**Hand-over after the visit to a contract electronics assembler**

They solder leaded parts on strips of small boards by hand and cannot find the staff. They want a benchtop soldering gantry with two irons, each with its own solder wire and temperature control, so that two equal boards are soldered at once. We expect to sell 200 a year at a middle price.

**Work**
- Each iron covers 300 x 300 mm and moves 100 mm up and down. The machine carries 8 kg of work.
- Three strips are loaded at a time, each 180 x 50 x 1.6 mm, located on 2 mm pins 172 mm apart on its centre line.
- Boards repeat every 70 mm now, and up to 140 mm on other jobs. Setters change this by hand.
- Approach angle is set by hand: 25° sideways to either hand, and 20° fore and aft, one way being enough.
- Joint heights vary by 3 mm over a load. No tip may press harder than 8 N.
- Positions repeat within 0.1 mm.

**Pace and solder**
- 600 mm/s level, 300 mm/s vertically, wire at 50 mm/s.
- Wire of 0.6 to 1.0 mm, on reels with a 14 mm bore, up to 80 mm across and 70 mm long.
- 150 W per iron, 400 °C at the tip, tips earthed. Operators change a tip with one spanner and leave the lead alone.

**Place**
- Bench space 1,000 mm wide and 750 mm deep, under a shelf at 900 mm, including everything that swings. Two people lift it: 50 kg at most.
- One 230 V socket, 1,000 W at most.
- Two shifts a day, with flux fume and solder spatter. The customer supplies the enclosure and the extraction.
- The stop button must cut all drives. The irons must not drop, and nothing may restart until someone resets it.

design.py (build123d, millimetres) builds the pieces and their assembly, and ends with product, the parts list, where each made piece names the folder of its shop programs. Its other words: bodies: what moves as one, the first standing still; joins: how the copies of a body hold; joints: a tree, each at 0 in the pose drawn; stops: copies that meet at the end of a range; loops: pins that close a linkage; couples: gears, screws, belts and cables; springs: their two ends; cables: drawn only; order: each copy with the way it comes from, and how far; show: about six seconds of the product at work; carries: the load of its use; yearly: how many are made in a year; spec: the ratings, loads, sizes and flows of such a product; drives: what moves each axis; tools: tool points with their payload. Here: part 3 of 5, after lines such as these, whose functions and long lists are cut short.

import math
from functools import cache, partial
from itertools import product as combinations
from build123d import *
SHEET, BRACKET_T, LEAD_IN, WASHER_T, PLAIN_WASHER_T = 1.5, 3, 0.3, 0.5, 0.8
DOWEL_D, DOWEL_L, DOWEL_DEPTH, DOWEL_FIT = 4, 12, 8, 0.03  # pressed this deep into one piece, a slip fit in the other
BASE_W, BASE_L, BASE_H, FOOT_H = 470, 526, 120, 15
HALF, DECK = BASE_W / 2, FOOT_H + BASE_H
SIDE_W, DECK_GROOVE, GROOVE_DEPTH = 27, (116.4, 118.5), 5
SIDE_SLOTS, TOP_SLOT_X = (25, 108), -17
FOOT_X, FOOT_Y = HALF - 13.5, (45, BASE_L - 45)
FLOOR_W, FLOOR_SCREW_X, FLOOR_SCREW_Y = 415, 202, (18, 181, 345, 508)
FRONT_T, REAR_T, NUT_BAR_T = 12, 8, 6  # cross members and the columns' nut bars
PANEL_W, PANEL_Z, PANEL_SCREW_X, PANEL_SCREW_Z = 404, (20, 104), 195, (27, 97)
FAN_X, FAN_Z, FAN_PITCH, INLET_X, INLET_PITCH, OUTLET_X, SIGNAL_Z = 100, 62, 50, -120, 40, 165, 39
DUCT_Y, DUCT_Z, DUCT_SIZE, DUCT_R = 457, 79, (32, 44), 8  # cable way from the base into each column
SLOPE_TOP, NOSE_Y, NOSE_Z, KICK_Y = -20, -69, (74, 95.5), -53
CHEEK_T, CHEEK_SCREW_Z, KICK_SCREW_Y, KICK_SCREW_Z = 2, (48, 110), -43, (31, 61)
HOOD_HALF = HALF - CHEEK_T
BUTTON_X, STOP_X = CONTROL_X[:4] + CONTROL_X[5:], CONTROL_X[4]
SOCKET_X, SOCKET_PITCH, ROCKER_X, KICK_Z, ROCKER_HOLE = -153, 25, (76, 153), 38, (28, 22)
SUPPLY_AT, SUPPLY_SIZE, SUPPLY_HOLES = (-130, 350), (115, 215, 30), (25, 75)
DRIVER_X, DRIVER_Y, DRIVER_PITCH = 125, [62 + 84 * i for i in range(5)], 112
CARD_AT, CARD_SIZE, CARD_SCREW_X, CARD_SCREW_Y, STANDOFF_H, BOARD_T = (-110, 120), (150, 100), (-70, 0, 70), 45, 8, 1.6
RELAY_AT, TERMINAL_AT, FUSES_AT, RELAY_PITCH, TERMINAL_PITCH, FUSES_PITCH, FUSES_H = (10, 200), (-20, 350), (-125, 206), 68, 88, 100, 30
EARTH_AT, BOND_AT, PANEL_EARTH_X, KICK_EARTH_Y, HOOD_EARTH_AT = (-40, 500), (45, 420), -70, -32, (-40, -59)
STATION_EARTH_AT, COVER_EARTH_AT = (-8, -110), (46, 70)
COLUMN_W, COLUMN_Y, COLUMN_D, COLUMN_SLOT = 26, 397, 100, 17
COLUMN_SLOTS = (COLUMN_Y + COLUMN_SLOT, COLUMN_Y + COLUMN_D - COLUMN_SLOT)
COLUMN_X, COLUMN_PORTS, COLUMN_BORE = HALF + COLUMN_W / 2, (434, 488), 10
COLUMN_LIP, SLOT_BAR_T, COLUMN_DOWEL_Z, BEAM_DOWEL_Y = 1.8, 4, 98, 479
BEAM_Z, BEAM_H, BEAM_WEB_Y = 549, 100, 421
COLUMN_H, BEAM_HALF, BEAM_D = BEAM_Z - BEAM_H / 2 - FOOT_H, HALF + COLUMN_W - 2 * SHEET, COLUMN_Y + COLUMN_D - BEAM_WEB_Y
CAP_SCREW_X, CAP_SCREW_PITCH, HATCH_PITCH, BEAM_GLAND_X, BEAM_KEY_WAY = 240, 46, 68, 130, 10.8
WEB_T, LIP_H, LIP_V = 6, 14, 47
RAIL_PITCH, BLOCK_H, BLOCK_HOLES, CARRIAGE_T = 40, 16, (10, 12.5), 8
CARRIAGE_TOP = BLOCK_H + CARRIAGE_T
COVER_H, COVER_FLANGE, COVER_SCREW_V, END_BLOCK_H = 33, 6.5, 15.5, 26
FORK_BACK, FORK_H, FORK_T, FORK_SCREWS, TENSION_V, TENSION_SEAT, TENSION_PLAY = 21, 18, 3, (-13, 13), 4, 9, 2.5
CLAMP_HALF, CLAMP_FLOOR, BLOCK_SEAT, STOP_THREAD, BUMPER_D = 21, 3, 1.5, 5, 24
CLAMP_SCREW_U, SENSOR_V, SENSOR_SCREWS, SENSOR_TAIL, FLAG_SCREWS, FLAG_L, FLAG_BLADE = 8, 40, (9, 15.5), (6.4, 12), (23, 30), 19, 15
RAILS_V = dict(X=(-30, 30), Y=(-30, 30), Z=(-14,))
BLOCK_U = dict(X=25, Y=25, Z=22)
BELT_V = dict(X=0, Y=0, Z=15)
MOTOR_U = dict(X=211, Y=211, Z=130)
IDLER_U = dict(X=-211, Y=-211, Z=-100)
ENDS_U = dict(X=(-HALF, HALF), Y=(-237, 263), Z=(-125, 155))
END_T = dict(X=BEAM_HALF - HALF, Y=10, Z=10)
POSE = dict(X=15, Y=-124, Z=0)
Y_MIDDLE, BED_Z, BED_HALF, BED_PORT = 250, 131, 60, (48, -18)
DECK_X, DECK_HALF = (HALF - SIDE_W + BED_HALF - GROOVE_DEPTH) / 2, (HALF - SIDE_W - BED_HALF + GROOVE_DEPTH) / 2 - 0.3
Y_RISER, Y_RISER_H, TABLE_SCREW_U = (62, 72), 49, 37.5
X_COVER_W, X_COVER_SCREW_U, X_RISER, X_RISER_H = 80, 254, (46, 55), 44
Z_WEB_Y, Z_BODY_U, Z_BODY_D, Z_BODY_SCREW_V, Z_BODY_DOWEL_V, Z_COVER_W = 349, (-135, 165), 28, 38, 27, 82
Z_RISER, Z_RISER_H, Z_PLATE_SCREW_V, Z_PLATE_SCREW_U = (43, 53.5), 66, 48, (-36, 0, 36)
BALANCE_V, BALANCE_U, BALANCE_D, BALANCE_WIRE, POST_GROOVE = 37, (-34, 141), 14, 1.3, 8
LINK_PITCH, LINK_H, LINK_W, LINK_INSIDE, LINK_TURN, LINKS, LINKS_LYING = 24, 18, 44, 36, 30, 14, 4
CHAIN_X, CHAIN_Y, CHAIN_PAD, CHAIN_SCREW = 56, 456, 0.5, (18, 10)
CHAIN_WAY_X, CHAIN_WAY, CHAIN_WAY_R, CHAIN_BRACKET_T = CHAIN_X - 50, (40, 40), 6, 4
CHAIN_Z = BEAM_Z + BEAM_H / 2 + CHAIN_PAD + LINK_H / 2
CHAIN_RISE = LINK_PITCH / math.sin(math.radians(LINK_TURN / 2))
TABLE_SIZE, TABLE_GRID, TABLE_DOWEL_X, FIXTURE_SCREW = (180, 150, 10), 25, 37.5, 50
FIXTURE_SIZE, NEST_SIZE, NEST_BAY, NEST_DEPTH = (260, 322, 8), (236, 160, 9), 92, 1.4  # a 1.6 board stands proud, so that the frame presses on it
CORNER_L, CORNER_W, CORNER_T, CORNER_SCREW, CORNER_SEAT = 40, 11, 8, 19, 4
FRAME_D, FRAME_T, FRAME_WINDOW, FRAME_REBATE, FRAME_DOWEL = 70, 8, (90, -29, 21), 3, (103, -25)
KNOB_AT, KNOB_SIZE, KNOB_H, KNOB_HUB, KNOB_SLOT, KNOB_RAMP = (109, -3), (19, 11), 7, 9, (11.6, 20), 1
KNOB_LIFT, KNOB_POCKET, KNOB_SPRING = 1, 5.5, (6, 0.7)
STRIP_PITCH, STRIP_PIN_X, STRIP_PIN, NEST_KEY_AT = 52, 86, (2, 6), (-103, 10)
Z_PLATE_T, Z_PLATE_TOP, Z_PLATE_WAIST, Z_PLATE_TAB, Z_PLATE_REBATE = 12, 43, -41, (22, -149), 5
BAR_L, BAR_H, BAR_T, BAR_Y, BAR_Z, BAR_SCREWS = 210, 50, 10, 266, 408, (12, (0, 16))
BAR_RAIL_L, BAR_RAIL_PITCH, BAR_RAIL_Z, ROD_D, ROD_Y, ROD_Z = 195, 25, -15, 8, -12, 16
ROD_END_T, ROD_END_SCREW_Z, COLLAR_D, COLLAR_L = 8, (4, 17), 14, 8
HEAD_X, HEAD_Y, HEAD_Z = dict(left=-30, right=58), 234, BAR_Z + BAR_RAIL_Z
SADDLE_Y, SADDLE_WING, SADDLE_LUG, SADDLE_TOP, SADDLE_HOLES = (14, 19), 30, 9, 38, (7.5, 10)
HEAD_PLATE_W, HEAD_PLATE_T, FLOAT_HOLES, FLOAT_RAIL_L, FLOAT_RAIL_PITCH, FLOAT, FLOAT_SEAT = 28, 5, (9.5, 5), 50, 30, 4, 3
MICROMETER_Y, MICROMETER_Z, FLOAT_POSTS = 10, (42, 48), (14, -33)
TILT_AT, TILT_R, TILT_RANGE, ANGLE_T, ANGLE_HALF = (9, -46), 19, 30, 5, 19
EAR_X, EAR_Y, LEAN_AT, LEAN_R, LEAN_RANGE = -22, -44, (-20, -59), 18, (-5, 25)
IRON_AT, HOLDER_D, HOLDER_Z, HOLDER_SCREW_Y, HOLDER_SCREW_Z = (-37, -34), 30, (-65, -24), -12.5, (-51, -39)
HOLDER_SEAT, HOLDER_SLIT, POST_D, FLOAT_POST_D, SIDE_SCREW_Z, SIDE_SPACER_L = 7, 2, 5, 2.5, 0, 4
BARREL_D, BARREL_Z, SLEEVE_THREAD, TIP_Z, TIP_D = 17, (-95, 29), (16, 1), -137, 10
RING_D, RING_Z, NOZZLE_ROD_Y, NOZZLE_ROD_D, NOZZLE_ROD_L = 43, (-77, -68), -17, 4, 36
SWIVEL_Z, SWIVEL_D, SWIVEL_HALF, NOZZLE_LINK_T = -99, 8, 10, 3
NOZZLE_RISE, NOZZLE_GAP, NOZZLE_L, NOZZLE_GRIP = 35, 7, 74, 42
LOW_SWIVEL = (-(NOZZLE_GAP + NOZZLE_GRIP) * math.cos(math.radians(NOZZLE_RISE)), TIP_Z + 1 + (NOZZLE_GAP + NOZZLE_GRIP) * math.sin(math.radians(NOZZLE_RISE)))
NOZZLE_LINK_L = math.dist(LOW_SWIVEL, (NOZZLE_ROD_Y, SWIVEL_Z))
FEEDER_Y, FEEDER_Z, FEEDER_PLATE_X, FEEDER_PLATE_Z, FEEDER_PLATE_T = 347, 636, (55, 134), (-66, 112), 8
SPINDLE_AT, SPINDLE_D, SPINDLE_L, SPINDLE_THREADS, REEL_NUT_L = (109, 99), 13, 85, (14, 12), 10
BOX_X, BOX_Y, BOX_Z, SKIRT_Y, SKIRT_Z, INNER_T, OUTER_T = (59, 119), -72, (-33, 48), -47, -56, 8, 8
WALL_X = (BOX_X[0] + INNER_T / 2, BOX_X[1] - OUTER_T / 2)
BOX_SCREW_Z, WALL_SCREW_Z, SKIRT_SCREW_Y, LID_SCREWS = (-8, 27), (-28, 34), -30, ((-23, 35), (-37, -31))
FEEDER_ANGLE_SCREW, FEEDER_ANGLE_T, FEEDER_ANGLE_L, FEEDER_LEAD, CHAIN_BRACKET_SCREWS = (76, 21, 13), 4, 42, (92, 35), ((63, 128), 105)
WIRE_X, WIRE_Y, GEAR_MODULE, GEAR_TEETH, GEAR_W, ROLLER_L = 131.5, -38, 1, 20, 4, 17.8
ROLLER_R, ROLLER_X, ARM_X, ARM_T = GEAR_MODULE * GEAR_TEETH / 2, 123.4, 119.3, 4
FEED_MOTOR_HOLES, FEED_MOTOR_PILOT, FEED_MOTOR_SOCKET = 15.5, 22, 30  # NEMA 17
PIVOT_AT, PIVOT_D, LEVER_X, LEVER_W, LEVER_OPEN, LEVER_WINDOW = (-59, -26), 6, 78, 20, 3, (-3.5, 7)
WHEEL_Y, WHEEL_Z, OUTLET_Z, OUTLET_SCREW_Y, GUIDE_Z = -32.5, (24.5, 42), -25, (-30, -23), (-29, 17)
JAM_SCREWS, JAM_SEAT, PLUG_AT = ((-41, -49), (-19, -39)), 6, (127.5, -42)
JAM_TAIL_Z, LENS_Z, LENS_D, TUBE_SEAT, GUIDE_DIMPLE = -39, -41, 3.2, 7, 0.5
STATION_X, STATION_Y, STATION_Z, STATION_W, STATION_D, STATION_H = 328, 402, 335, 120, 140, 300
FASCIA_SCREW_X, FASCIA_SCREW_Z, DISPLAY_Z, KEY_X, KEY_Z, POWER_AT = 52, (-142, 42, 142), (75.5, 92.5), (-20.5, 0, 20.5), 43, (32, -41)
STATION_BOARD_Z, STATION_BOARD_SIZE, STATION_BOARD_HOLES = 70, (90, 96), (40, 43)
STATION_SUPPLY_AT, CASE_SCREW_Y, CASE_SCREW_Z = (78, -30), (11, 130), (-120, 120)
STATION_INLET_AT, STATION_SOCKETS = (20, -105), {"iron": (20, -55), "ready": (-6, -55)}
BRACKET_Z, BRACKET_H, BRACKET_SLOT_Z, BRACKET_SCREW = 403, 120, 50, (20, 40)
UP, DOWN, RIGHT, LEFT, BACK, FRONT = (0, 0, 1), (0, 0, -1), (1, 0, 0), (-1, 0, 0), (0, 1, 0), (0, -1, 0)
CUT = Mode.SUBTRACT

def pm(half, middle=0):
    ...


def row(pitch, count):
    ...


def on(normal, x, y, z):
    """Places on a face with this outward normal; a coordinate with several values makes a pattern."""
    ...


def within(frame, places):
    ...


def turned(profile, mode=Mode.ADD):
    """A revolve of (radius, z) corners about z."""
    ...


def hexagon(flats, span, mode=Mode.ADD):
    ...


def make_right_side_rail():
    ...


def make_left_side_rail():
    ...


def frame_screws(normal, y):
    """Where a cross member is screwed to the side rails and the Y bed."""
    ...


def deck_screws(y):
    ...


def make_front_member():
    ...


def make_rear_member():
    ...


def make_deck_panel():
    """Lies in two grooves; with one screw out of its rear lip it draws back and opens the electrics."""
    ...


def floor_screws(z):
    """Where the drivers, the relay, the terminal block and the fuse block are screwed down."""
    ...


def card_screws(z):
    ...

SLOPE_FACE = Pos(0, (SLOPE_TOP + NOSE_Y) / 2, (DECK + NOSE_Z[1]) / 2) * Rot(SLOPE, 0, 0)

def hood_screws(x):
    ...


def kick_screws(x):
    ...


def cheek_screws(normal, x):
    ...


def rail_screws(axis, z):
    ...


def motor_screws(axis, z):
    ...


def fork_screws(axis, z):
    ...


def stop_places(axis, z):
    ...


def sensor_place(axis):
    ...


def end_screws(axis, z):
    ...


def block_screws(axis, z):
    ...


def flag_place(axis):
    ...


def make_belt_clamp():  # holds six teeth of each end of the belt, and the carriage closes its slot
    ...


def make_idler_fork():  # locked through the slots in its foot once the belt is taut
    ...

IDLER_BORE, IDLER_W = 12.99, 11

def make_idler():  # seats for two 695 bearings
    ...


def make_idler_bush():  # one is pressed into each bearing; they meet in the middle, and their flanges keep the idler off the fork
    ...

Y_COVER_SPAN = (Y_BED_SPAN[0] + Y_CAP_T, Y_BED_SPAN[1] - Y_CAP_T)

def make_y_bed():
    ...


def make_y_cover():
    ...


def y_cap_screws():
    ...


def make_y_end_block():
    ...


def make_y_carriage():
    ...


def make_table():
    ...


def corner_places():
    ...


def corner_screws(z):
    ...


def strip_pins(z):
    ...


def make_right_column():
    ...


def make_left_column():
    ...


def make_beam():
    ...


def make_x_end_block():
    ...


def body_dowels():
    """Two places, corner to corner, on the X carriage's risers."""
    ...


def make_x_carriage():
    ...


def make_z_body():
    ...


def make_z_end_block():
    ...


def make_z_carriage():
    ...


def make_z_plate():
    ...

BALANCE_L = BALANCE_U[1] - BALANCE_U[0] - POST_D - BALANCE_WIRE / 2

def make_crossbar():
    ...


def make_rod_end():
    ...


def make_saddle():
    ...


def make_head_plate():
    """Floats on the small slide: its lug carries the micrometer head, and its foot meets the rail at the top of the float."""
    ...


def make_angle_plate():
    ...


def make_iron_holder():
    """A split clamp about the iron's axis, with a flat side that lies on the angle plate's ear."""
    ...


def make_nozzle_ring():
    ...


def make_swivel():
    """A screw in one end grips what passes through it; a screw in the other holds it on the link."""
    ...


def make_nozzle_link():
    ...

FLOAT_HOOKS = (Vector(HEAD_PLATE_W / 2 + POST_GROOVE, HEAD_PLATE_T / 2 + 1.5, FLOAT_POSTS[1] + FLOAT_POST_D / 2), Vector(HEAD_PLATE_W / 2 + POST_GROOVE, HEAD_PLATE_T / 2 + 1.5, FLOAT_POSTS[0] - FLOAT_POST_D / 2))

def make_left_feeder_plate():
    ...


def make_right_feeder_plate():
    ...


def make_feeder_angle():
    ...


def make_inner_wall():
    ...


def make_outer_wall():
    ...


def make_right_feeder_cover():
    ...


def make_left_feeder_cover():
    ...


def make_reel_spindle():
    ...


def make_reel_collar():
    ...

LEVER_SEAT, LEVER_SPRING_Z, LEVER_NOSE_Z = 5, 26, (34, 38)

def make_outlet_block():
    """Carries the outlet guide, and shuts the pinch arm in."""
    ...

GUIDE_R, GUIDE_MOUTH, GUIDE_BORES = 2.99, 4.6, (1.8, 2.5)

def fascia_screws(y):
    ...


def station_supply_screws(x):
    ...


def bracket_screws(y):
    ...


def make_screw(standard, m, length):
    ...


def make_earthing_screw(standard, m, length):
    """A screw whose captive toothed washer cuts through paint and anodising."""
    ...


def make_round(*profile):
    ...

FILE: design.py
def make_nozzle():
    return make_round((0.6, 0), (0.9, 0), (0.9, 34), (2, 38), (2, NOZZLE_L - 20), (1.4, NOZZLE_L - 19), (1.4, NOZZLE_L), (0.6, NOZZLE_L))


def make_push_button():
    return make_round((0, -30), (8.5, -30), (8.5, -14), (9.5, -14), (9.5, 0), (11, 0), (11, 0.8), (9.8, 2), (8.3, 2), (8.3, 1), (7.8, 1), (7.8, 2), (0, 2))


def make_stop_button():
    return make_round((0, -38), (7.5, -38), (7.5, -14), (8, -14), (8, 0), (11, 0), (11, 8), (8, 8), (8, 12), (16, 13, 1), (16, 21, 3), (8, 23, 20), (0, 23))


def make_micrometer():
    return make_round((0, SADDLE_TOP - MICROMETER_Z[1]), (1.75, SADDLE_TOP - MICROMETER_Z[1]), (1.75, -6), (3, -6), (3, 0), (3.5, 0), (3.5, 11), (4.5, 14), (4.5, 29), (3.5, 30), (0, 30))


def make_stud(m, length, d, height, edge=1):
    """A foot, a buffer or a thumb screw: a round body on a threaded stud."""
    return make_round((0, -length), (m / 2, -length), (m / 2, 0), (d / 2, 0), (d / 2, height, edge), (0, height))


def make_shoulder_screw(d, length, threaded):
    r = d / 2
    with BuildPart() as p:
        turned([(0, -threaded), (1.5, -threaded), (1.5, 0), (r - 0.015, 0), (r - 0.015, length), (r + 1.5, length), (r + 1.5, length + 2.5), (r + 1, length + 3), (0, length + 3)])
        hexagon(2.5, (length + 1, length + 3), CUT)
    return p.part


# ---------------------------------------------------------------- places, in the order of assembly

PLACES, BODIES, JOINS = {}, {"frame": []}, []
HERE = Location()
SIDES = dict(left=-1, right=1)
FRAME = dict(X=Plane((0, BEAM_WEB_Y, BEAM_Z), x_dir=RIGHT, z_dir=FRONT).location,
             Y=Plane((0, Y_MIDDLE, BED_Z), x_dir=BACK, z_dir=UP).location,
             Z=Plane((POSE["X"], Z_WEB_Y, BEAM_Z), x_dir=UP, z_dir=FRONT).location)
MOVING = {a: FRAME[a] * Pos(POSE[a], 0, 0) for a in FRAME}
CARRIER, MOVER = dict(X="frame", Y="frame", Z="carriage"), dict(X="carriage", Y="table", Z="slide")
MOTORS, MOTOR_TURN = dict(X="Axis motor", Y="Axis motor", Z="Brake motor"), dict(X=0, Y=-90, Z=180)
TABLE = Pos(0, Y_MIDDLE + POSE["Y"], BED_Z + Y_RISER_H)
BAR = Pos(POSE["X"], BAR_Y, BAR_Z)
HEAD = {side: Pos(POSE["X"] + x, HEAD_Y, HEAD_Z) for side, x in HEAD_X.items()}
IRON = {side: HEAD[side] * Pos(*IRON_AT, 0) for side in SIDES}
NOZZLE = Pos(0, 0, TIP_Z + 1) * Rot(90 - NOZZLE_RISE, 0, 0) * Pos(0, 0, NOZZLE_GAP)
FEEDER = Pos(POSE["X"], FEEDER_Y, FEEDER_Z)

STATION = {side: Pos(s * STATION_X, STATION_Y, STATION_Z) for side, s in SIDES.items()}
FLOOR = Pos(0, 0, FOOT_H)
CARD = FLOOR * Pos(*CARD_AT, STANDOFF_H)
PANEL = Pos(0, BASE_L + REAR_T, 0)
KICK = Pos(0, KICK_Y, 0)
# Earth studs: the sheet's outer face, and the number of lugs
EARTHS = {"Floor": (FLOOR * Pos(*EARTH_AT, 0), 2), "bond": (FLOOR * Pos(*BOND_AT, 0) * Rot(0, 0, 90), 2),
          "Rear panel": (PANEL * on(FRONT, PANEL_EARTH_X, SHEET, FAN_Z)[0], 1), "Kick panel": (Pos(0, KICK_EARTH_Y, FOOT_H), 2), "Hood": (Pos(*HOOD_EARTH_AT, NOSE_Z[0]), 1),
          **{side: (STATION[side] * on(BACK, STATION_EARTH_AT[0], SHEET, STATION_EARTH_AT[1])[0], 4) for side in SIDES},
          **{side + " cover": (STATION[side] * Pos(*COVER_EARTH_AT, -STATION_H / 2) * Rot(0, 0, -90), 1) for side in SIDES}}


def point(place):
    return [round(v, 3) for v in place.position]


def heading(frame, way=UP):
    return [round(v, 5) for v in (frame * Pos(*way)).position - frame.position]


def put(name, body, places, way=None, travel=40, **more):
    """Sets copies of a piece on a body, and gives their steps. With no way, each comes in along its own z axis, as a screw does."""
    steps = {}
    for place in places if isinstance(places, list) else [places]:
        PLACES.setdefault(name, []).append(place)
        BODIES.setdefault(body, []).append(last(name))
        steps.setdefault(tuple(way or heading(place)), []).append(last(name))
    return [{"put": copies, **(more or {"from": list(along), "travel": travel})} for along, copies in steps.items()]


def last(name, back=0):
    return f"{name}-{len(PLACES[name]) - back}"


def unit(first, second):
    """The two parts of a bought unit, in one step."""
    return [{**first[0], "put": first[0]["put"] + second[0]["put"]}]


def washed(name, washer, body, places, t=WASHER_T, **more):
    """Screws, each on its washer."""
    return put(washer, body, places, **more) + put(name, body, [place * Pos(0, 0, t) for place in places], **more)


def clinched(m, places, sheet, **way):
    """Nuts pressed into the far side of a sheet, under these screw places."""
    return put(f"Clinch nut M{m}", "frame", [place * Rot(180, 0, 0) * Pos(0, 0, SHEET) for place in places], travel=15, **way) + join("press", f"Clinch nut M{m}", sheet, len(places))


def earth_lugs(name):
    stud, count = EARTHS[name]
    return [stud * Pos(0, 0, SHEET + k * WASHER_T) * Rot(0, 0, 360 * (count - k) / count) for k in range(1, count + 1)]


def earth_steps(name, sheet=None):
    """A toothed washer on a bare spot of the sheet, the lugs and a nut; the stud is pressed into the sheet, if one is named."""
    stud, lugs = EARTHS[name][0], earth_lugs(name)
    steps = put("Earth stud", "frame", stud, heading(stud, DOWN)) + join("press", "Earth stud", sheet) if sheet else []
    steps += put("Toothed washer", "frame", stud * Pos(0, 0, SHEET), travel=15)
    for lug in lugs:
        steps += put("Earth lug", "frame", lug, travel=15)
    return steps + put("Earth nut", "frame", lugs[-1] * Pos(0, 0, WASHER_T), travel=15)


def join(kind, name, other, count=1):
    JOINS.extend([last(name, k), last(other), kind] for k in range(count))
    return []


def group(name, steps, way, travel):
    return [{"group": name, "steps": steps}, {"put": ["@" + name], "from": list(way), "travel": travel}]


def dowel_steps(body, places, piece):
    """Dowels pressed into the face on which these places lie."""
    return put("Locating dowel", body, [place * Pos(0, 0, -DOWEL_DEPTH) for place in places]) + join("press", "Locating dowel", piece, len(places))


def motor_place(a):
    """On the back of the web, with its socket toward its lead."""
    return FRAME[a] * Pos(MOTOR_U[a], BELT_V[a], -WEB_T) * Rot(0, 0, MOTOR_TURN[a])


def motor_steps(a):
    at, out = FRAME[a] * Pos(MOTOR_U[a], BELT_V[a], 0), heading(FRAME[a], DOWN)
    motor = [*unit(put(MOTORS[a], CARRIER[a], motor_place(a)), put(MOTORS[a] + " shaft", a + " rotor", at * Pos(0, 0, -WEB_T))),
             *put("Pulley", a + " rotor", at),
             *put("Pulley set screw", a + " rotor", within(at, on(RIGHT, 7.5, 0, 0)))]
    return [*group(a + " motor", motor, out, 110), *put("Motor screw", CARRIER[a], within(FRAME[a], motor_screws(a, -WEB_T - 5)), travel=90)]


def axis_steps(a):
    """Guides, stops, sensor, idler, belt and carriage of one axis."""
    frame, body, mover, size = FRAME[a], CARRIER[a], MOVER[a], "Z" if a == "Z" else "Long"
    up, along, side = heading(frame), heading(frame, RIGHT), heading(frame, BACK)
    at, spin = frame * Pos(IDLER_U[a], BELT_V[a], 0), a + " idler"
    steps = [*put(size + " rail", body, within(frame, on(UP, 0, RAILS_V[a], 0))), *put("Rail screw", body, within(frame, rail_screws(a, 5.5)))]
    for u in pm(BLOCK_U[a]):
        steps += put("Guide block", mover, within(MOVING[a], on(UP, u, RAILS_V[a], 0)), along, 480)
    wheel = put("Idler", spin, at * Pos(0, 0, 3.5))
    # Each bush is pressed into its loose bearing, with the inner ring on a hollow anvil; a sleeve on the outer ring then presses the bearing into the idler
    for name, face in ("lower", at * Pos(0, 0, 3.5)), ("upper", at * Pos(0, 0, 3.5 + IDLER_W) * Rot(180, 0, 0)):
        way = heading(face, DOWN)
        bearing = unit(put("Bearing outer ring", spin, face, way), put("Bearing inner ring", body, face, way))
        bearing += put("Idler bush", body, face, way) + join("press", "Idler bush", "Bearing inner ring")
        wheel += group(f"{a} {name} bearing", bearing, way, 40) + join("press", "Bearing outer ring", "Idler")
    fork = [*put("Idler fork", body, at), *group(a + " idler wheel", wheel, along, 40), *put("Idler axle", body, at), *join("press", "Idler axle", "Idler fork")]
    car = [*put(a + " carriage", mover, MOVING[a]),
           *put("Home flag", mover, MOVING[a] * flag_place(a), heading(frame * flag_place(a), RIGHT)),
           *put("Flag screw", mover, within(MOVING[a] * flag_place(a), on(RIGHT, 1, [-v for v in FLAG_SCREWS], 0)))]
    if a == "Z":
        car += put("Spring post", mover, within(frame, on(DOWN, BALANCE_U[0], BALANCE_V, BLOCK_H)))
    if a == "X":
        car += dowel_steps(mover, [place for u, v in body_dowels() for place in within(MOVING[a], on(UP, u, v, X_RISER_H))], "X carriage")
    steps += [*put("Buffer" if a == "Z" else "Bumper", body, within(frame, stop_places(a, 0))),
              *put("Home sensor", body, frame * sensor_place(a)),
              *put("Sensor screw", body, within(frame * sensor_place(a), on(UP, SENSOR_SCREWS, 0, 3))),
              *group(a + " fork", fork, up, 60),
              *put("Belt clamp", mover, MOVING[a] * Pos(0, BELT_V[a], 0)),
              *put(size + " belt", body, frame * Pos((MOTOR_U[a] + IDLER_U[a]) / 2, BELT_V[a], 0), in_place="threaded"),
              *put(a + " end block", body, [frame * Pos(ENDS_U[a][0], 0, 0), frame * Pos(ENDS_U[a][1], 0, 0) * Rot(0, 0, 180)]),
              *put(("X" if a == "X" else "Small") + " end screw", body, within(frame, end_screws(a, END_BLOCK_H - 6))),
              *put("Tension screw", body, within(at, on(LEFT, -FORK_BACK - TENSION_SEAT, pm(TENSION_V), FORK_H / 2))),
              *put("Fork screw", body, within(frame, fork_screws(a, FORK_T)))]
    if a == "Z":
        steps += [*put("Spring post", body, within(frame, on(UP, BALANCE_U[1], BALANCE_V, 0))),
                  *put("Balance spring", body, within(frame, on(RIGHT, (sum(BALANCE_U) - BALANCE_L) / 2, BALANCE_V, POST_GROOVE)), up)]
    return steps + [*group(a + " carriage", car, up, 90), *put("Block screw", mover, within(MOVING[a], block_screws(a, CARRIAGE_TOP - BLOCK_SEAT)), travel=60),
                    *put("Clamp screw", mover, within(MOVING[a], on(UP, pm(CLAMP_SCREW_U), BELT_V[a], CARRIAGE_TOP)), travel=60)]


def base_steps():
    steps = [*put("Front member", "frame", HERE),
             *put("Left side rail", "frame", Pos(-HALF, 0, FOOT_H), BACK), *put("Right side rail", "frame", Pos(HALF, 0, FOOT_H), BACK),
             *put("Y bed", "frame", FRAME["Y"], BACK), *put("Frame screw", "frame", frame_screws(FRONT, -FRONT_T))]
    for side, s in SIDES.items():
        steps += put("Duct grommet", "frame", on((-s, 0, 0), s * (HALF - SIDE_W), DUCT_Y, DUCT_Z), in_place="wound")
        steps += dowel_steps("frame", on((s, 0, 0), s * HALF, COLUMN_PORTS, FOOT_H + COLUMN_DOWEL_Z), side.title() + " side rail")
    for s, z in combinations(SIDES.values(), SIDE_SLOTS):
        turn = Rot(0, 90 - 90 * s, 0)
        steps += put("Nut bar", "frame", Pos(s * (HALF - 3), COLUMN_Y + COLUMN_D / 2, FOOT_H + z) * turn, BACK, 140)
        steps += put("Slot strip", "frame", Pos(s * HALF, 2, FOOT_H + z) * turn, (s, 0, 0))
        join("snap", "Slot strip", "Right side rail" if s > 0 else "Left side rail")
    return steps + [*put("Rear member", "frame", Pos(0, BASE_L, 0), BACK), *put("Frame screw", "frame", frame_screws(BACK, BASE_L + REAR_T))]


def gland_steps(places, wall=SHEET):
    return put("Cable gland", "frame", places) + put("Gland nut", "frame", [place * Rot(180, 0, 0) * Pos(0, 0, wall) for place in places], travel=15)


def inlet_steps(name, frame, x, y, z, sheet):
    def screw_places(face):
        return within(frame, on(BACK, pm(INLET_PITCH / 2, x), face, z))

    return [*clinched(3, screw_places(y), sheet), *put(name, "frame", within(frame, on(BACK, x, y, z)), travel=60), *put("Inlet screw", "frame", screw_places(y + 3))]


def electrics_steps():
    floor = [*put("Floor", "frame", FLOOR),
             *put("Standoff", "frame", within(CARD, card_screws(-STANDOFF_H)), DOWN), *join("press", "Standoff", "Floor", 6),
             *clinched(3, within(FLOOR, floor_screws(SHEET)), "Floor"), *earth_steps("Floor", "Floor"), *earth_steps("bond", "Floor"),
             *put("Motor supply", "frame", FLOOR * Pos(*SUPPLY_AT, SHEET)),
             *put("Supply screw", "frame", within(FLOOR, on(DOWN, pm(SUPPLY_HOLES[0], SUPPLY_AT[0]), pm(SUPPLY_HOLES[1], SUPPLY_AT[1]), 0))),
             *put("Stepper driver", "frame", within(FLOOR, on(UP, DRIVER_X, DRIVER_Y, SHEET))),
             *put("Stop relay", "frame", FLOOR * Pos(*RELAY_AT, SHEET)), *put("Terminal block", "frame", FLOOR * Pos(*TERMINAL_AT, SHEET)),
             *put("Fuse block", "frame", FLOOR * Pos(*FUSES_AT, SHEET) * Rot(0, 0, 90)),
             *put("Tray screw", "frame", within(FLOOR, floor_screws(SHEET + 3)), travel=60),
             *put("Motion card", "frame", CARD), *put("Board screw", "frame", within(CARD, card_screws(BOARD_T)))]
    panel = [*put("Rear panel", "frame", PANEL), *earth_steps("Rear panel", "Rear panel"), *inlet_steps("Mains inlet", PANEL, INLET_X, SHEET, FAN_Z, "Rear panel"),
             *put("Fan", "frame", within(PANEL, on(BACK, FAN_X, 0, FAN_Z)), FRONT),
             *put("Panel screw", "frame", within(PANEL, on(BACK, pm(FAN_PITCH / 2, FAN_X), SHEET, pm(FAN_PITCH / 2, FAN_Z)))),
             *gland_steps(within(PANEL, on(BACK, pm(OUTLET_X), SHEET, (FAN_Z, SIGNAL_Z))))]
    return [*group("floor", floor, DOWN, 80), *put("Floor screw", "frame", on(DOWN, pm(FLOOR_SCREW_X), FLOOR_SCREW_Y, FOOT_H)),
            *put("Foot", "frame", on(DOWN, pm(FOOT_X), FOOT_Y, FOOT_H)),
            *group("rear panel", panel, BACK, 80), *put("Panel screw", "frame", within(PANEL, on(BACK, pm(PANEL_SCREW_X), SHEET, PANEL_SCREW_Z)))]


def rocker_steps(colour, place, panel):
    return unit(put("Rocker case", "frame", place), put(colour + " rocker", "frame", place)) + join("snap", "Rocker case", panel)


def console_steps():
    def behind(x):
        return within(SLOPE_FACE, on(DOWN, x, 0, -SHEET))

    kick = [*put("Kick panel", "frame", KICK), *clinched(3, within(KICK, kick_screws(HOOD_HALF)), "Kick panel"), *earth_steps("Kick panel", "Kick panel"),
            *rocker_steps("Green", on(FRONT, ROCKER_X[0], KICK_Y, KICK_Z)[0], "Kick panel"), *rocker_steps("Red", on(FRONT, ROCKER_X[1], KICK_Y, KICK_Z)[0], "Kick panel"),
            *put("Pendant socket", "frame", on(FRONT, SOCKET_X, KICK_Y + SHEET, KICK_Z), BACK), *put("Socket screw", "frame", on(FRONT, pm(SOCKET_PITCH / 2, SOCKET_X), KICK_Y, KICK_Z))]
    hood = [*put("Hood", "frame", SLOPE_FACE), *clinched(3, within(SLOPE_FACE, hood_screws(HOOD_HALF)), "Hood"), *earth_steps("Hood", "Hood"),
            *put("Push button", "frame", within(SLOPE_FACE, on(UP, BUTTON_X, 0, 0))), *put("Button nut", "frame", behind(BUTTON_X), travel=32),
            *put("Stop button", "frame", SLOPE_FACE * Pos(STOP_X, 0, 0), travel=50), *put("Stop nut", "frame", behind(STOP_X), travel=40)]
    return [*group("kick panel", kick, FRONT, 80), *group("hood", hood, FRONT, 100),
            *[step for s in SIDES.values() for step in put("Cheek", "frame", Pos(s * (HALF - CHEEK_T / 2), 0, 0), (s, 0, 0))],
            *put("Cheek screw", "frame", cheek_screws(LEFT, -HALF) + cheek_screws(RIGHT, HALF))]


def table_steps():
    base = TABLE * Pos(0, 0, TABLE_SIZE[2])
    nest = base * Pos(0, 0, FIXTURE_SIZE[2])
    lid = nest * Pos(0, 0, NEST_SIZE[2])
    caps = [FRAME["Y"] * Pos(Y_COVER_SPAN[0], 0, 0), FRAME["Y"] * Pos(Y_COVER_SPAN[1], 0, 0) * Rot(0, 0, 180)]
    # Dowels, pins and inserts are pressed in with each plate flat on the press, so that the Y guides never take that force
    table = [*put("Table", "table", TABLE), *put("Table dowel", "table", within(base, on(UP, pm(TABLE_DOWEL_X), 0, -9))), *join("press", "Table dowel", "Table", 2)]
    fixture = [*put("Fixture base", "table", base), *put("Table dowel", "table", base * Pos(*NEST_KEY_AT)), *join("press", "Table dowel", "Fixture base")]
    pallet = [*put("Nest", "table", nest),
              *put("Strip pin", "table", within(lid, strip_pins(-STRIP_PIN[1]))), *join("press", "Strip pin", "Nest", 6),
              *put("Frame dowel", "table", within(lid, on(UP, pm(FRAME_DOWEL[0]), FRAME_DOWEL[1], -8))), *join("press", "Frame dowel", "Nest", 2),
              *put("Knob insert", "table", within(lid, on(UP, pm(KNOB_AT[0]), KNOB_AT[1], 0))), *join("press", "Knob insert", "Nest", 2)]
    steps = [*put("Y cover", "frame", FRAME["Y"]), *put("Y cap", "frame", caps), *put("Cap screw", "frame", [s for cap in caps for s in within(cap, y_cap_screws())]),
             *group("table", table, UP, 40), *put("Table screw", "table", within(base, on(UP, pm(sum(Y_RISER) / 2), pm(TABLE_SCREW_U), -5.5))),
             *group("fixture base", fixture, UP, 40), *put("Fixture screw", "table", within(nest, on(UP, pm(FIXTURE_SCREW), pm(FIXTURE_SCREW), 0))),
             *put("Fixture corner", "table", within(base, corner_places())),
             *put("Corner screw", "table", [s for corner in within(base, corner_places()) for s in within(corner, corner_screws(CORNER_T - CORNER_SEAT))]),
             *group("nest", pallet, UP, 40), *join("rests", "Nest", "Fixture base"),
             *put("Clamp frame", "clamp frame", lid)]
    for side, s in SIDES.items():
        post = lid * Pos(s * KNOB_AT[0], KNOB_AT[1], 0)
        steps += [*put("Fixture knob", side + " knob", post * Pos(0, 0, FRAME_T)), *put("Knob spring", "table", post * Pos(0, 0, FRAME_T + KNOB_H - KNOB_POCKET)), *put("Knob screw", "table", post)]
    return steps


def bridge_steps():
    steps, top = [], BEAM_Z + BEAM_H / 2
    for side, s in SIDES.items():
        steps += put(side.title() + " column", "frame", Pos(s * HALF, COLUMN_Y, FOOT_H), (s, 0, 0))
        steps += put("Column screw", "frame", on((s, 0, 0), s * (HALF + COLUMN_W - COLUMN_BORE), COLUMN_SLOTS, [FOOT_H + z for z in SIDE_SLOTS]))
        steps += dowel_steps("frame", on(UP, s * COLUMN_X, BEAM_DOWEL_Y, FOOT_H + COLUMN_H), side.title() + " column")
        # The bars hang on the bracket's screws while it is slid down the column's slots
        bracket = [*put("Station bracket", "frame", Pos(s * HALF, 0, BRACKET_Z) * Rot(0, 90 - 90 * s, 0)),
                   *put("Slot bar", "frame", on((-s, 0, 0), s * (HALF + COLUMN_LIP), COLUMN_SLOTS, BRACKET_Z), (s, 0, 0)),
                   *washed("Slot screw", "Plain washer", "frame", on((-s, 0, 0), s * (HALF - BRACKET_T), COLUMN_SLOTS, pm(BRACKET_SLOT_Z, BRACKET_Z)), PLAIN_WASHER_T)]
        steps += group(side + " bracket", bracket, UP, 170)
    beam = [*put("Beam", "frame", FRAME["X"]), *gland_steps(within(FRAME["X"], on(DOWN, pm(BEAM_GLAND_X), 0, -BEAM_D)), 3),
            *put("Beam grommet", "frame", Pos(CHAIN_WAY_X, CHAIN_Y, top), in_place="wound")]
    return steps + [*group("beam", beam, UP, 40), *put("Beam screw", "frame", on(UP, pm(COLUMN_X), COLUMN_PORTS, top - BEAM_H + 4), travel=130),
                    *motor_steps("X"), *axis_steps("X"),
                    *put("X cover", "frame", FRAME["X"] * Pos(0, 0, COVER_H)), *put("Cover screw", "frame", within(FRAME["X"], on(UP, pm(X_COVER_SCREW_U), pm(COVER_SCREW_V), COVER_H)))]


def z_steps():
    z = FRAME["Z"]
    ends = Z_BODY_U[0] + END_T["Z"] / 2, Z_BODY_U[1] - END_T["Z"] / 2
    return [*put("Z body", "carriage", z), *put("Body screw", "carriage", within(z, on(UP, pm(sum(X_RISER) / 2), pm(Z_BODY_SCREW_V), 4 - Z_BODY_D)), travel=70),
            *motor_steps("Z"), *axis_steps("Z"),
            *put("Z cover", "carriage", z * Pos(0, 0, COVER_H), travel=60), *put("Cover screw", "carriage", within(z, on(UP, ends, pm(COVER_SCREW_V), COVER_H)))]


def rod_steps(side):
    """What is threaded on the spacing rod from one end."""
    s, head, saddle, end = SIDES[side], HEAD[side], side + " saddle", SIDES[side] * (BAR_L - ROD_END_T) / 2

    def collar(beside):
        place = head * Pos(beside * (SADDLE_LUG + COLLAR_L / 2), BAR_Y + ROD_Y - HEAD_Y, ROD_Z - BAR_RAIL_Z) * Rot(-45, 0, 0) * Plane((-COLLAR_L / 2, 0, 0), x_dir=FRONT, z_dir=RIGHT).location
        return put("Collar", saddle, place, (s, 0, 0), 120) + put("Collar screw", saddle, within(place, on(RIGHT, COLLAR_D / 2, 0, COLLAR_L / 2)))

    return [*collar(-s), *put("Saddle", saddle, head, (s, 0, 0), 120), *collar(s),
            *put("Rod end", "slide", BAR * Pos(end, 0, 0), (s, 0, 0)), *put("Set screw", "slide", within(BAR, on(FRONT, end, ROD_Y - 8, ROD_Z)))]


def saddle_steps(side):
    head, saddle = HEAD[side], side + " saddle"
    slide = head * Plane((0, SADDLE_Y[0], 0), x_dir=UP, z_dir=FRONT).location
    return [*put("Saddle screw", saddle, within(head, on(FRONT, pm(SADDLE_HOLES[0]), SADDLE_Y[0], pm(SADDLE_HOLES[1])))),
            *put("Float rail", saddle, slide), *put("Float rail screw", saddle, within(slide, on(UP, pm(FLOAT_RAIL_PITCH / 2), 0, 2))),
            *put("Float block", side + " float", slide, DOWN, 70),
            *put("Float post", saddle, within(head, on(FRONT, HEAD_PLATE_W / 2 + POST_GROOVE, SADDLE_Y[0], FLOAT_POSTS[1])))]


def head_steps(side):
    head, iron, floats, tilt, lean = HEAD[side], IRON[side], side + " float", side + " tilt", side + " iron"
    ring_z, grip = sum(RING_Z) / 2, SWIVEL_HALF + 2
    swivels = [iron * Pos(0, y, z) * Rot(turn, 0, 0) * Plane((-SWIVEL_HALF, 0, 0), x_dir=UP, z_dir=RIGHT).location
               for y, z, turn in ((NOZZLE_ROD_Y, SWIVEL_Z, 0), (*LOW_SWIVEL, 90 - NOZZLE_RISE))]
    link = iron * Plane((-SWIVEL_HALF, NOZZLE_ROD_Y, SWIVEL_Z), x_dir=(0, LOW_SWIVEL[0] - NOZZLE_ROD_Y, LOW_SWIVEL[1] - SWIVEL_Z), z_dir=LEFT).location
    plate = [*put("Head plate", floats, head),
             *put("Micrometer head", floats, head * Pos(0, MICROMETER_Y, MICROMETER_Z[1])),
             *put("Set screw", floats, within(head, on(RIGHT, 7, MICROMETER_Y, sum(MICROMETER_Z) / 2))),
             *put("Float post", floats, within(head, on(RIGHT, HEAD_PLATE_W / 2, HEAD_PLATE_T / 2, FLOAT_POSTS[0]))),
             *washed("Side screw", "Side spacer", floats, within(head, on(LEFT, -HEAD_PLATE_W / 2, HEAD_PLATE_T / 2, SIDE_SCREW_Z)), SIDE_SPACER_L)]
    tool = [*put("Barrel", lean, iron), *put("Iron socket", lean, iron, UP, 45), *join("press", "Iron socket", "Barrel"),
            *put("Cord grip", lean, iron * Pos(0, 0, BARREL_Z[1])), *join("press", "Cord grip", "Barrel"),
            *unit(put("Heater", lean, iron, DOWN, 110), put("Heater stem", lean, iron, DOWN, 110)),
            *put("Tip", lean, iron, DOWN), *put("Tip sleeve", lean, iron, DOWN, 60), *put("Sleeve nut", lean, iron, DOWN, 60),
            *put("Nozzle ring", lean, iron, UP, 120),
            *put("Ring screw", lean, within(iron, on(RIGHT, BARREL_D / 2 + 15.99, 0, ring_z) + on(LEFT, -BARREL_D / 2 - 15.99, 0, ring_z))),
            *put("Nozzle rod", lean, iron * Pos(0, NOZZLE_ROD_Y, RING_Z[1] - NOZZLE_ROD_L), DOWN),
            *put("Rod screw", lean, within(iron, on(FRONT, 0, NOZZLE_ROD_Y - NOZZLE_ROD_D / 2 - 4.99, ring_z))),
            *put("Iron holder", lean, iron, UP, 120), *put("Holder screw", lean, within(iron, on(LEFT, -HOLDER_SEAT, HOLDER_SCREW_Y, HOLDER_SCREW_Z))), *join("clamp", "Iron holder", "Barrel"),
            *put("Swivel", lean, swivels[0], DOWN), *put("Nozzle link", lean, link), *put("Swivel", lean, swivels[1], RIGHT),
            *put("Link screw", lean, within(link, on(UP, (0, NOZZLE_LINK_L), 0, NOZZLE_LINK_T))), *put("Nozzle", lean, iron * NOZZLE, travel=70),
            *put("Swivel screw", lean, swivels[0] * Pos(0, 0, grip + 10)),
            *put("Nozzle screw", lean, swivels[1] * Pos(0, 0, grip + 10)),  # turned by hand, to draw the nozzle back for a tip change
            *put("Angle plate", tilt, head, RIGHT),
            *washed("Lean screw", "Wave washer", lean, within(head, on(RIGHT, EAR_X + ANGLE_T, LEAN_AT[0], (LEAN_AT[1], LEAN_AT[1] + LEAN_R))))]
    return [*group(side + " head plate", plate, FRONT, 50), *put("Float screw", floats, within(head, on(FRONT, pm(FLOAT_HOLES[0]), FLOAT_SEAT, pm(FLOAT_HOLES[1])))),
            *put("Float spring", side + " saddle", head * Pos(FLOAT_HOOKS[0]), FRONT),
            *group(side + " iron", tool, FRONT, 60),
            *washed("Pivot screw", "Pivot washer", floats, within(head, on(FRONT, TILT_AT[0], 2.5 - ANGLE_T, TILT_AT[1])), travel=70),
            *washed("Tilt screw", "Wave washer", floats, within(head, on(FRONT, TILT_AT[0] - TILT_R, -ANGLE_T, TILT_AT[1])), travel=70)]


def crossbar_steps():
    rail, ends = BAR * on(FRONT, 0, 0, BAR_RAIL_Z)[0], pm((BAR_L - ROD_END_T) / 2)
    plate_y = BAR_Y + BAR_T - Z_PLATE_REBATE
    bar = [*put("Crossbar", "slide", BAR), *put("Z plate", "slide", Pos(POSE["X"], plate_y, BEAM_Z), BACK),
           *put("Crossbar screw", "slide", within(BAR, on(BACK, pm(BAR_SCREWS[0]), plate_y + Z_PLATE_T - BAR_Y, BAR_SCREWS[1]))),
           *put("Head rail", "slide", rail), *put("Head rail screw", "slide", within(rail, on(UP, row(BAR_RAIL_PITCH, 8), 0, 3.5)))]
    for side, s in SIDES.items():
        bar += put("Head block", side + " saddle", rail * Pos(HEAD_X[side], 0, 0), (s, 0, 0), 120)
    rod = [*put("Spacing rod", "slide", within(BAR, on(RIGHT, -BAR_L / 2, ROD_Y, ROD_Z))), *rod_steps("left"), *rod_steps("right")]
    bar += [*group("spacing rod", rod, FRONT, 60), *put("Rod end screw", "slide", within(BAR, on(BACK, ends, BAR_T, ROD_END_SCREW_Z))), *saddle_steps("left"), *saddle_steps("right")]
    return [*group("crossbar", bar, FRONT, 80),
            *put("Z plate screw", "slide", on(FRONT, pm(Z_PLATE_SCREW_V, POSE["X"]), plate_y + 5.5, [BEAM_Z + z for z in Z_PLATE_SCREW_U])),
            *head_steps("left"), *head_steps("right")]


def on_feeder(side, normal, x, y, z):
    """Places on a feeder, with x counted outward."""
    s = SIDES[side]
    return within(FEEDER, on(normal, [s * v for v in x] if isinstance(x, tuple) else s * x, y, z))

def feeder_steps(side):
    s, body, rotor, arm, pinch = SIDES[side], "carriage", side + " feed rotor", side + " pinch arm", side + " pinch roller"
    out, inward, flip, motor_y, face = (s, 0, 0), (-s, 0, 0), Rot(0, 90 - 90 * s, 0), WIRE_Y + ROLLER_R, BOX_X[1]
    at = partial(on_feeder, side)

    def roller(name, place):
        return [*put("Feed roller", name, place), *put("Feed gear", name, place, inward), *join("press", "Feed gear", "Feed roller")]

    drive, motor = at(out, ROLLER_X, motor_y, 0)[0], at(out, face - OUTER_T, motor_y, 0)[0]
    lever = [*put("Pinch arm", arm, at(UP, ARM_X + ARM_T / 2, *PIVOT_AT)), *put("Pivot shaft", arm, at(out, BOX_X[0], *PIVOT_AT), inward), *join("press", "Pivot shaft", "Pinch arm"),
             *put("Lever pin", arm, at(UP, ARM_X + ARM_T / 2, PIVOT_AT[0], PIVOT_AT[1] - 5.5), DOWN), *join("press", "Lever pin", "Pivot shaft")]
    box = [*put("Outer wall", body, at(UP, WALL_X[1], 0, 0)),
           *unit(put("Feed motor", body, motor * Rot(0, 0, 90 * s), inward), put("Feed motor shaft", rotor, motor, inward)),
           *put("Feed motor screw", body, at(out, face, pm(FEED_MOTOR_HOLES, motor_y), pm(FEED_MOTOR_HOLES))),
           *put("Thumb lever", arm, at(UP, LEVER_X, *PIVOT_AT), FRONT), *group(side + " pinch arm", lever, out, 80),
           *put("Lever pin", arm, at(DOWN, LEVER_X, PIVOT_AT[0], PIVOT_AT[1] + 4.5)), *join("press", "Lever pin", "Pivot shaft"),
           *put(side.title() + " jam sensor", body, at(UP, face + 4, 0, 0), out), *put("Jam sensor screw", body, [p for y, z in JAM_SCREWS for p in at(out, face + JAM_SEAT, y, z)]),
           *put("Outlet block", body, at(UP, face, 0, OUTLET_Z)[0] * flip, out), *put("Outlet screw", body, at(inward, face - OUTER_T, OUTLET_SCREW_Y, OUTLET_Z), travel=70),
           *put("Outlet guide", body, at(UP, WIRE_X, WIRE_Y, OUTLET_Z)[0] * Rot(0, 0, 90 - 90 * s), travel=60),
           *put("Thumb screw", body, at(out, WIRE_X + GUIDE_R - GUIDE_DIMPLE + 10, WIRE_Y, OUTLET_Z)),
           *group(side + " drive roller", roller(rotor, drive), out, 40), *put("Set screw", rotor, within(drive, on(RIGHT, 6, 0, ROLLER_L - 2.8))),
           {"group": pinch, "steps": roller(pinch, at(out, ROLLER_X, WIRE_Y - ROLLER_R, 0)[0] * Rot(0, 0, 180 / GEAR_TEETH))},
           {"put": ["@" + pinch], "path": [[0, -3, 0], [s * 40, 0, 0]]},
           *put("Pinch axle", arm, at(out, ARM_X + ARM_T, WIRE_Y - ROLLER_R, 0)),
           *put("Wheel spacer", body, at(out, face, WHEEL_Y, WHEEL_Z)), *put("Guide wheel", body, at(out, WIRE_X - 2, WHEEL_Y, WHEEL_Z)),
           *put("Wheel screw", body, at(out, WIRE_X + 2, WHEEL_Y, WHEEL_Z)),
           *put("Inner wall", body, at(UP, WALL_X[0], 0, 0), inward),
           *put(side.title() + " feeder plate", body, FEEDER, BACK), *put("Wall screw", body, at(BACK, WALL_X, FEEDER_PLATE_T, WALL_SCREW_Z)),
           *put("Feeder grommet", body, at(FRONT, FEEDER_LEAD[0], 0, FEEDER_LEAD[1]), in_place="wound"),
           *put("Lead plug", body, at(UP, PLUG_AT[0], 0, PLUG_AT[1]), out), *put("Plug screw", body, at(BACK, PLUG_AT[0], FEEDER_PLATE_T, pm(8, PLUG_AT[1]))),
           *put("Feeder lid", body, at(UP, BOX_X[0] - SHEET / 2, 0, 0), inward), *put("Cover screw", body, [p for y, z in LID_SCREWS for p in at(inward, BOX_X[0] - SHEET, y, z)]),
           *put("Reel spindle", body, at(FRONT, SPINDLE_AT[0], 0, SPINDLE_AT[1])), *put("Spindle screw", body, at(BACK, SPINDLE_AT[0], FEEDER_PLATE_T, SPINDLE_AT[1])),
           *put("Reel collar", body, at(FRONT, SPINDLE_AT[0], -SPINDLE_L, SPINDLE_AT[1])), *put("Reel screw", body, at(FRONT, SPINDLE_AT[0], 4 - SPINDLE_L - REEL_NUT_L, SPINDLE_AT[1])),
           *put("Feeder angle", body, FEEDER * flip, BACK),
           *put("Angle screw", body, at(BACK, FEEDER_ANGLE_SCREW[0], FEEDER_PLATE_T + FEEDER_ANGLE_T, pm(FEEDER_ANGLE_SCREW[2])))]
    return [*group(side + " feeder", box, out, 60), *put("Angle screw", body, at(out, BEAM_H / 2 + FEEDER_ANGLE_T, FEEDER_ANGLE_SCREW[1], pm(FEEDER_ANGLE_SCREW[2])), travel=100)]


def link_headings(x):
    """Each link's heading with the carriage x from its place as drawn: the bend rolls along at half the carriage's speed, on a radius that the links' stops set."""
    radius, step = CHAIN_RISE / 2, CHAIN_RISE / 2 * math.radians(LINK_TURN)
    start, headings = LINKS_LYING * LINK_PITCH + x / 2, []

    def track(s):
        turn = min(max((s - start) / radius, 0), math.pi)
        return Vector(min(s, start) + radius * math.sin(turn) - max(s - start - math.pi * radius, 0), radius * (1 - math.cos(turn)))

    s = 0
    for _ in range(LINKS):
        ahead = s + step
        for _ in range(20):
            ahead += LINK_PITCH - (track(ahead) - track(s)).length
        chord = track(ahead) - track(s)
        headings.append(math.degrees(math.atan2(abs(chord.Y), chord.X)))
        s = ahead
    return headings


def link_places():
    places, at = [], Vector(CHAIN_X, CHAIN_Y, CHAIN_Z)
    for angle in [*link_headings(0), 180]:
        places.append(Pos(at) * Rot(0, -angle, 0))
        at = (places[-1] * Pos(LINK_PITCH, 0, 0)).position
    return places


CHAIN = link_places()


def chain_steps():
    fixed, floor = CHAIN[0] * Pos(-LINK_PITCH, 0, 0), 1.5 - LINK_H / 2
    steps = [*put("Fixed chain end", "frame", fixed), *put("Chain screw", "frame", within(fixed, on(UP, LINK_PITCH - CHAIN_SCREW[0], pm(CHAIN_SCREW[1]), floor)))]
    bracket = [*put("Chain bracket", "carriage", FEEDER), *put("Moving chain end", "carriage", CHAIN[-1]),
               *put("Chain screw", "carriage", within(CHAIN[-1], on(UP, CHAIN_SCREW[0], pm(CHAIN_SCREW[1]), floor)))]
    steps += [*group("chain bracket", bracket, UP, 80), *put("Bracket screw", "carriage", within(FEEDER, on(FRONT, CHAIN_BRACKET_SCREWS[0], 4.5, CHAIN_BRACKET_SCREWS[1])), travel=100),
              *put("Bracket nut", "carriage", within(FEEDER, on(BACK, CHAIN_BRACKET_SCREWS[0], FEEDER_PLATE_T + CHAIN_BRACKET_T, CHAIN_BRACKET_SCREWS[1])), travel=15)]
    for k, place in enumerate(CHAIN[:-1]):
        steps += put("Chain link", f"link {k + 1}", place, in_place="opened")
    return steps


def station_board_place(side):
    return STATION[side] * Pos(0, SHEET + STANDOFF_H, STATION_BOARD_Z) * Rot(-90, 0, 0)


def station_steps(side):
    frame, face = STATION[side], SHEET + STANDOFF_H
    corners = pm(STATION_BOARD_HOLES[0]), pm(STATION_BOARD_HOLES[1], STATION_BOARD_Z)
    board = [*put("Station board", "frame", station_board_place(side)),
             *put("Display", "frame", within(frame, on(FRONT, 0, face, DISPLAY_Z))), *join("solder", "Display", "Station board", 2),
             *put("Key", "frame", within(frame, on(FRONT, KEY_X, face, KEY_Z))), *join("solder", "Key", "Station board", 3)]
    fascia = [*put("Fascia", "frame", frame), *put("Fascia stud", "frame", EARTHS[side][0]), *join("weld", "Fascia stud", "Fascia")]
    cover, plugs = [*put("Station cover", "frame", frame), *earth_steps(side + " cover", "Station cover")], []
    for name, (x, z) in STATION_SOCKETS.items():
        plugs += put(name.title() + " plug", "frame", within(frame, on(BACK, x, STATION_D, z))) + put("Plug nut", "frame", within(frame, on(FRONT, x, STATION_D - SHEET, z)), travel=15)
    case = [*put("Station chassis", "frame", frame),
            *put("Standoff", "frame", within(frame, on(BACK, corners[0], SHEET, corners[1])), FRONT), *join("press", "Standoff", "Station chassis", 4),
            *clinched(3, within(frame, fascia_screws(SHEET)), "Station chassis"),
            *[step for y in CASE_SCREW_Y for step in clinched(3, within(frame, on(RIGHT, STATION_W / 2 - SHEET, y, CASE_SCREW_Z)), "Station chassis", path=[[-10, 0, 0], [0, STATION_D / 2 - y, 0], [40, 0, 0]])],
            *clinched(4, within(frame, bracket_screws(STATION_D)), "Station chassis"),
            *inlet_steps("Station inlet", frame, STATION_INLET_AT[0], STATION_D, STATION_INLET_AT[1], "Station chassis"), *plugs,
            *group(side + " station board", board, BACK, 30), *put("Board screw", "frame", within(frame, on(BACK, corners[0], face + BOARD_T, corners[1]))),
            *put("Heater supply", "frame", frame * Plane((SHEET - STATION_W / 2, *STATION_SUPPLY_AT), x_dir=BACK, z_dir=RIGHT).location, DOWN, 260),
            *put("Supply screw", "frame", within(frame, station_supply_screws(-STATION_W / 2))),
            *group(side + " fascia", fascia, FRONT, 40), *put("Fascia screw", "frame", within(frame, fascia_screws(0))), *earth_steps(side),
            *rocker_steps("Red", frame * on(FRONT, POWER_AT[0], 0, POWER_AT[1])[0] * Rot(0, 0, 90), "Fascia"),
            *group(side + " station cover", cover, RIGHT, 130), *put("Cover screw", "frame", within(frame, on(RIGHT, STATION_W / 2, CASE_SCREW_Y, CASE_SCREW_Z)))]
    return [*group(side + " station", case, FRONT, 180), *put("Panel screw", "frame", within(frame, bracket_screws(STATION_D + BRACKET_T)))]


def closing_steps():
    """The covers go on last, when every lead is laid and plugged in."""
    steps, top, hatch = [], BEAM_Z + BEAM_H / 2, FRAME["X"] * Pos(MOTOR_U["X"], 0, -BEAM_D)
    for side in SIDES:
        at = partial(on_feeder, side)
        steps += [*put("Lever spring", "carriage", at(BACK, LEVER_X, BOX_Y + SHEET, PIVOT_AT[1] + LEVER_SPRING_Z), FRONT),
                  *put(side.title() + " feeder cover", "carriage", FEEDER, FRONT, 90), *put("Feeder skirt", "carriage", at(UP, sum(BOX_X) / 2, 0, 0), DOWN),
                  *put("Cover screw", "carriage", at(FRONT, WALL_X, BOX_Y, BOX_SCREW_Z) + at(DOWN, WALL_X, SKIRT_SCREW_Y, SKIRT_Z))]
    return steps + [*put("Motor hatch", "frame", hatch, BACK), *put("Cover screw", "frame", within(hatch, on(DOWN, pm(HATCH_PITCH / 2), pm(HATCH_PITCH / 2), -SHEET))),
                    *put("Beam cap", "frame", [Pos(s * (HALF + COLUMN_W), COLUMN_Y + COLUMN_D / 2, top) * Rot(0, 0, 90 - 90 * s) for s in SIDES.values()], travel=130),
                    *put("Cover screw", "frame", on(UP, pm(CAP_SCREW_X), pm(CAP_SCREW_PITCH / 2, COLUMN_Y + COLUMN_D / 2), top + SHEET)),
                    *console_steps(),
                    *put("Deck panel", "frame", on(UP, pm(DECK_X), 0, FOOT_H + DECK_GROOVE[0]), BACK, 540), *put("Deck screw", "frame", deck_screws(BASE_L + REAR_T + SHEET))]


ORDER = [*base_steps(), *motor_steps("Y"), *axis_steps("Y"), *electrics_steps(), *table_steps(), *bridge_steps(), *station_steps("left"), *station_steps("right"),
         *z_steps(), *crossbar_steps(), *feeder_steps("left"), *feeder_steps("right"), *chain_steps(), *closing_steps()]


# Screws: standard, thread, length
SCREWS = {
    "Side screw": ("ISO4762", 3, 8), "Motor screw": ("ISO4762", 4, 10), "Pulley set screw": ("ISO4026", 3, 4), "Rail screw": ("ISO4762", 3, 10),
    "Clamp screw": ("ISO4762", 4, 16), "Flag screw": ("ISO7380", 3, 5), "Sensor screw": ("ISO4762", 3, 8), "X end screw": ("ISO4762", 5, 25),
    "Small end screw": ("ISO4762", 4, 25), "Tension screw": ("ISO4762", 3, 16), "Fork screw": ("ISO4762", 3, 8), "Block screw": ("ISO7380", 3, 10),
    "Supply screw": ("ISO7380", 4, 6), "Tray screw": ("ISO4762", 3, 6), "Board screw": ("ISO7380", 3, 6), "Inlet screw": ("ISO7380", 3, 6),
    "Panel screw": ("ISO7380", 4, 8), "Socket screw": ("ISO4762", 2.5, 5),
    "Cap screw": ("ISO7380", 3, 8), "Table screw": ("ISO4762", 5, 16), "Fixture screw": ("ISO10642", 5, 16), "Corner screw": ("ISO4762", 4, 12),
    "Column screw": ("ISO4762", 6, 25), "Beam screw": ("ISO4762", 6, 20), "Cover screw": ("ISO7380", 3, 6),
    "Body screw": ("ISO4762", 5, 12), "Saddle screw": ("ISO10642", 3, 8), "Float rail screw": ("ISO4762", 3, 6), "Set screw": ("ISO4026", 3, 4),
    "Ring screw": ("ISO4762", 3, 16), "Rod screw": ("ISO4762", 2.5, 5), "Holder screw": ("ISO4762", 3, 14), "Link screw": ("ISO4762", 3, 8),
    "Swivel screw": ("ISO4762", 3, 10), "Lean screw": ("ISO4762", 3, 12), "Float screw": ("ISO4762", 3, 5), "Pivot screw": ("ISO4762", 4, 12),
    "Tilt screw": ("ISO4762", 3, 16), "Crossbar screw": ("ISO4762", 4, 16), "Head rail screw": ("ISO4762", 3, 10), "Rod end screw": ("ISO4762", 3, 14),
    "Collar screw": ("ISO4026", 3, 3), "Z plate screw": ("ISO4762", 5, 16), "Feed motor screw": ("ISO7380", 3, 12), "Outlet screw": ("ISO7380", 3, 12),
    "Wheel screw": ("ISO4762", 3, 20), "Jam sensor screw": ("ISO7380", 3, 12), "Wall screw": ("ISO4762", 3, 16), "Plug screw": ("ISO4762", 3, 12),
    "Spindle screw": ("ISO10642", 5, 20), "Reel screw": ("ISO4762", 4, 16), "Angle screw": ("ISO4762", 4, 10), "Chain screw": ("ISO7380", 3, 6),
    "Bracket screw": ("ISO4762", 4, 12), "Fascia screw": ("ISO7380", 3, 6), "Slot screw": ("ISO4762", 4, 10),
}
EARTHING_SCREWS = {"Frame screw": ("ISO4762", 6, 20), "Floor screw": ("ISO7380", 4, 8), "Cheek screw": ("ISO7380", 3, 8), "Deck screw": ("ISO7380", 3, 8)}
BLACK_SCREWS = ("X end screw", "Corner screw", "Side screw", "Z plate screw", "Bracket screw", "Fascia screw", "Collar screw")


def copies(name, piece):
    return [place * piece for place in PLACES[name]]


def screws(name):
    return copies(name, make_screw(*SCREWS[name]) if name in SCREWS else make_earthing_screw(*EARTHING_SCREWS[name]))


if __name__ == "__main__":
    assembly = Compound(children=[
        *copies("Left side rail", make_left_side_rail()),  # Left side rail
        *copies("Right side rail", make_right_side_rail()),  # Right side rail
        *copies("Left column", make_left_column()),  # Left column
        *copies("Right column", make_right_column()),  # Right column
        *copies("Beam", make_beam()),  # Beam
        *copies("Z body", make_z_body()),  # Z body
        *copies("Y bed", make_y_bed()),  # Y bed
        *copies("Y cover", make_y_cover()),  # Y cover
        *copies("Feeder angle", make_feeder_angle()),  # Feeder angle
        *copies("Front member", make_front_member()),  # Front member
        *copies("Rear member", make_rear_member()),  # Rear member
        *copies("Belt clamp", make_belt_clamp()),  # Belt clamp
        *copies("Idler fork", make_idler_fork()),  # Idler fork
        *copies("Idler", make_idler()),  # Idler
        *copies("Idler bush", make_idler_bush()),  # Idler bush
        *copies("X end block", make_x_end_block()),  # X end block
        *copies("Y end block", make_y_end_block()),  # Y end block
        *copies("Z end block", make_z_end_block()),  # Z end block
        *copies("X carriage", make_x_carriage()),  # X carriage
        *copies("Y carriage", make_y_carriage()),  # Y carriage
        *copies("Z carriage", make_z_carriage()),  # Z carriage
        *copies("Table", make_table()),  # Table
        *copies("Z plate", make_z_plate()),  # Z plate
        *copies("Crossbar", make_crossbar()),  # Crossbar
        *copies("Rod end", make_rod_end()),  # Rod end
        *copies("Saddle", make_saddle()),  # Saddle
        *copies("Head plate", make_head_plate()),  # Head plate
        *copies("Angle plate", make_angle_plate()),  # Angle plate
        *copies("Iron holder", make_iron_holder()),  # Iron holder
        *copies("Nozzle ring", make_nozzle_ring()),  # Nozzle ring
        *copies("Swivel", make_swivel()),  # Swivel
        *copies("Nozzle link", make_nozzle_link()),  # Nozzle link
        *copies("Left feeder plate", make_left_feeder_plate()),  # Left feeder plate
        *copies("Right feeder plate", make_right_feeder_plate()),  # Right feeder plate
        *copies("Inner wall", make_inner_wall()),  # Inner wall
        *copies("Outer wall", make_outer_wall()),  # Outer wall
        *copies("Outlet block", make_outlet_block()),  # Outlet block
        *copies("Reel spindle", make_reel_spindle()),  # Reel spindle
        *copies("Reel collar", make_reel_collar()),  # Reel collar
        *copies("Deck panel", make_deck_panel()),  # Deck panel
        *copies("Left feeder cover", make_left_feeder_cover()),  # Left feeder cover
        *copies("Right feeder cover", make_right_feeder_cover()),  # Right feeder cover
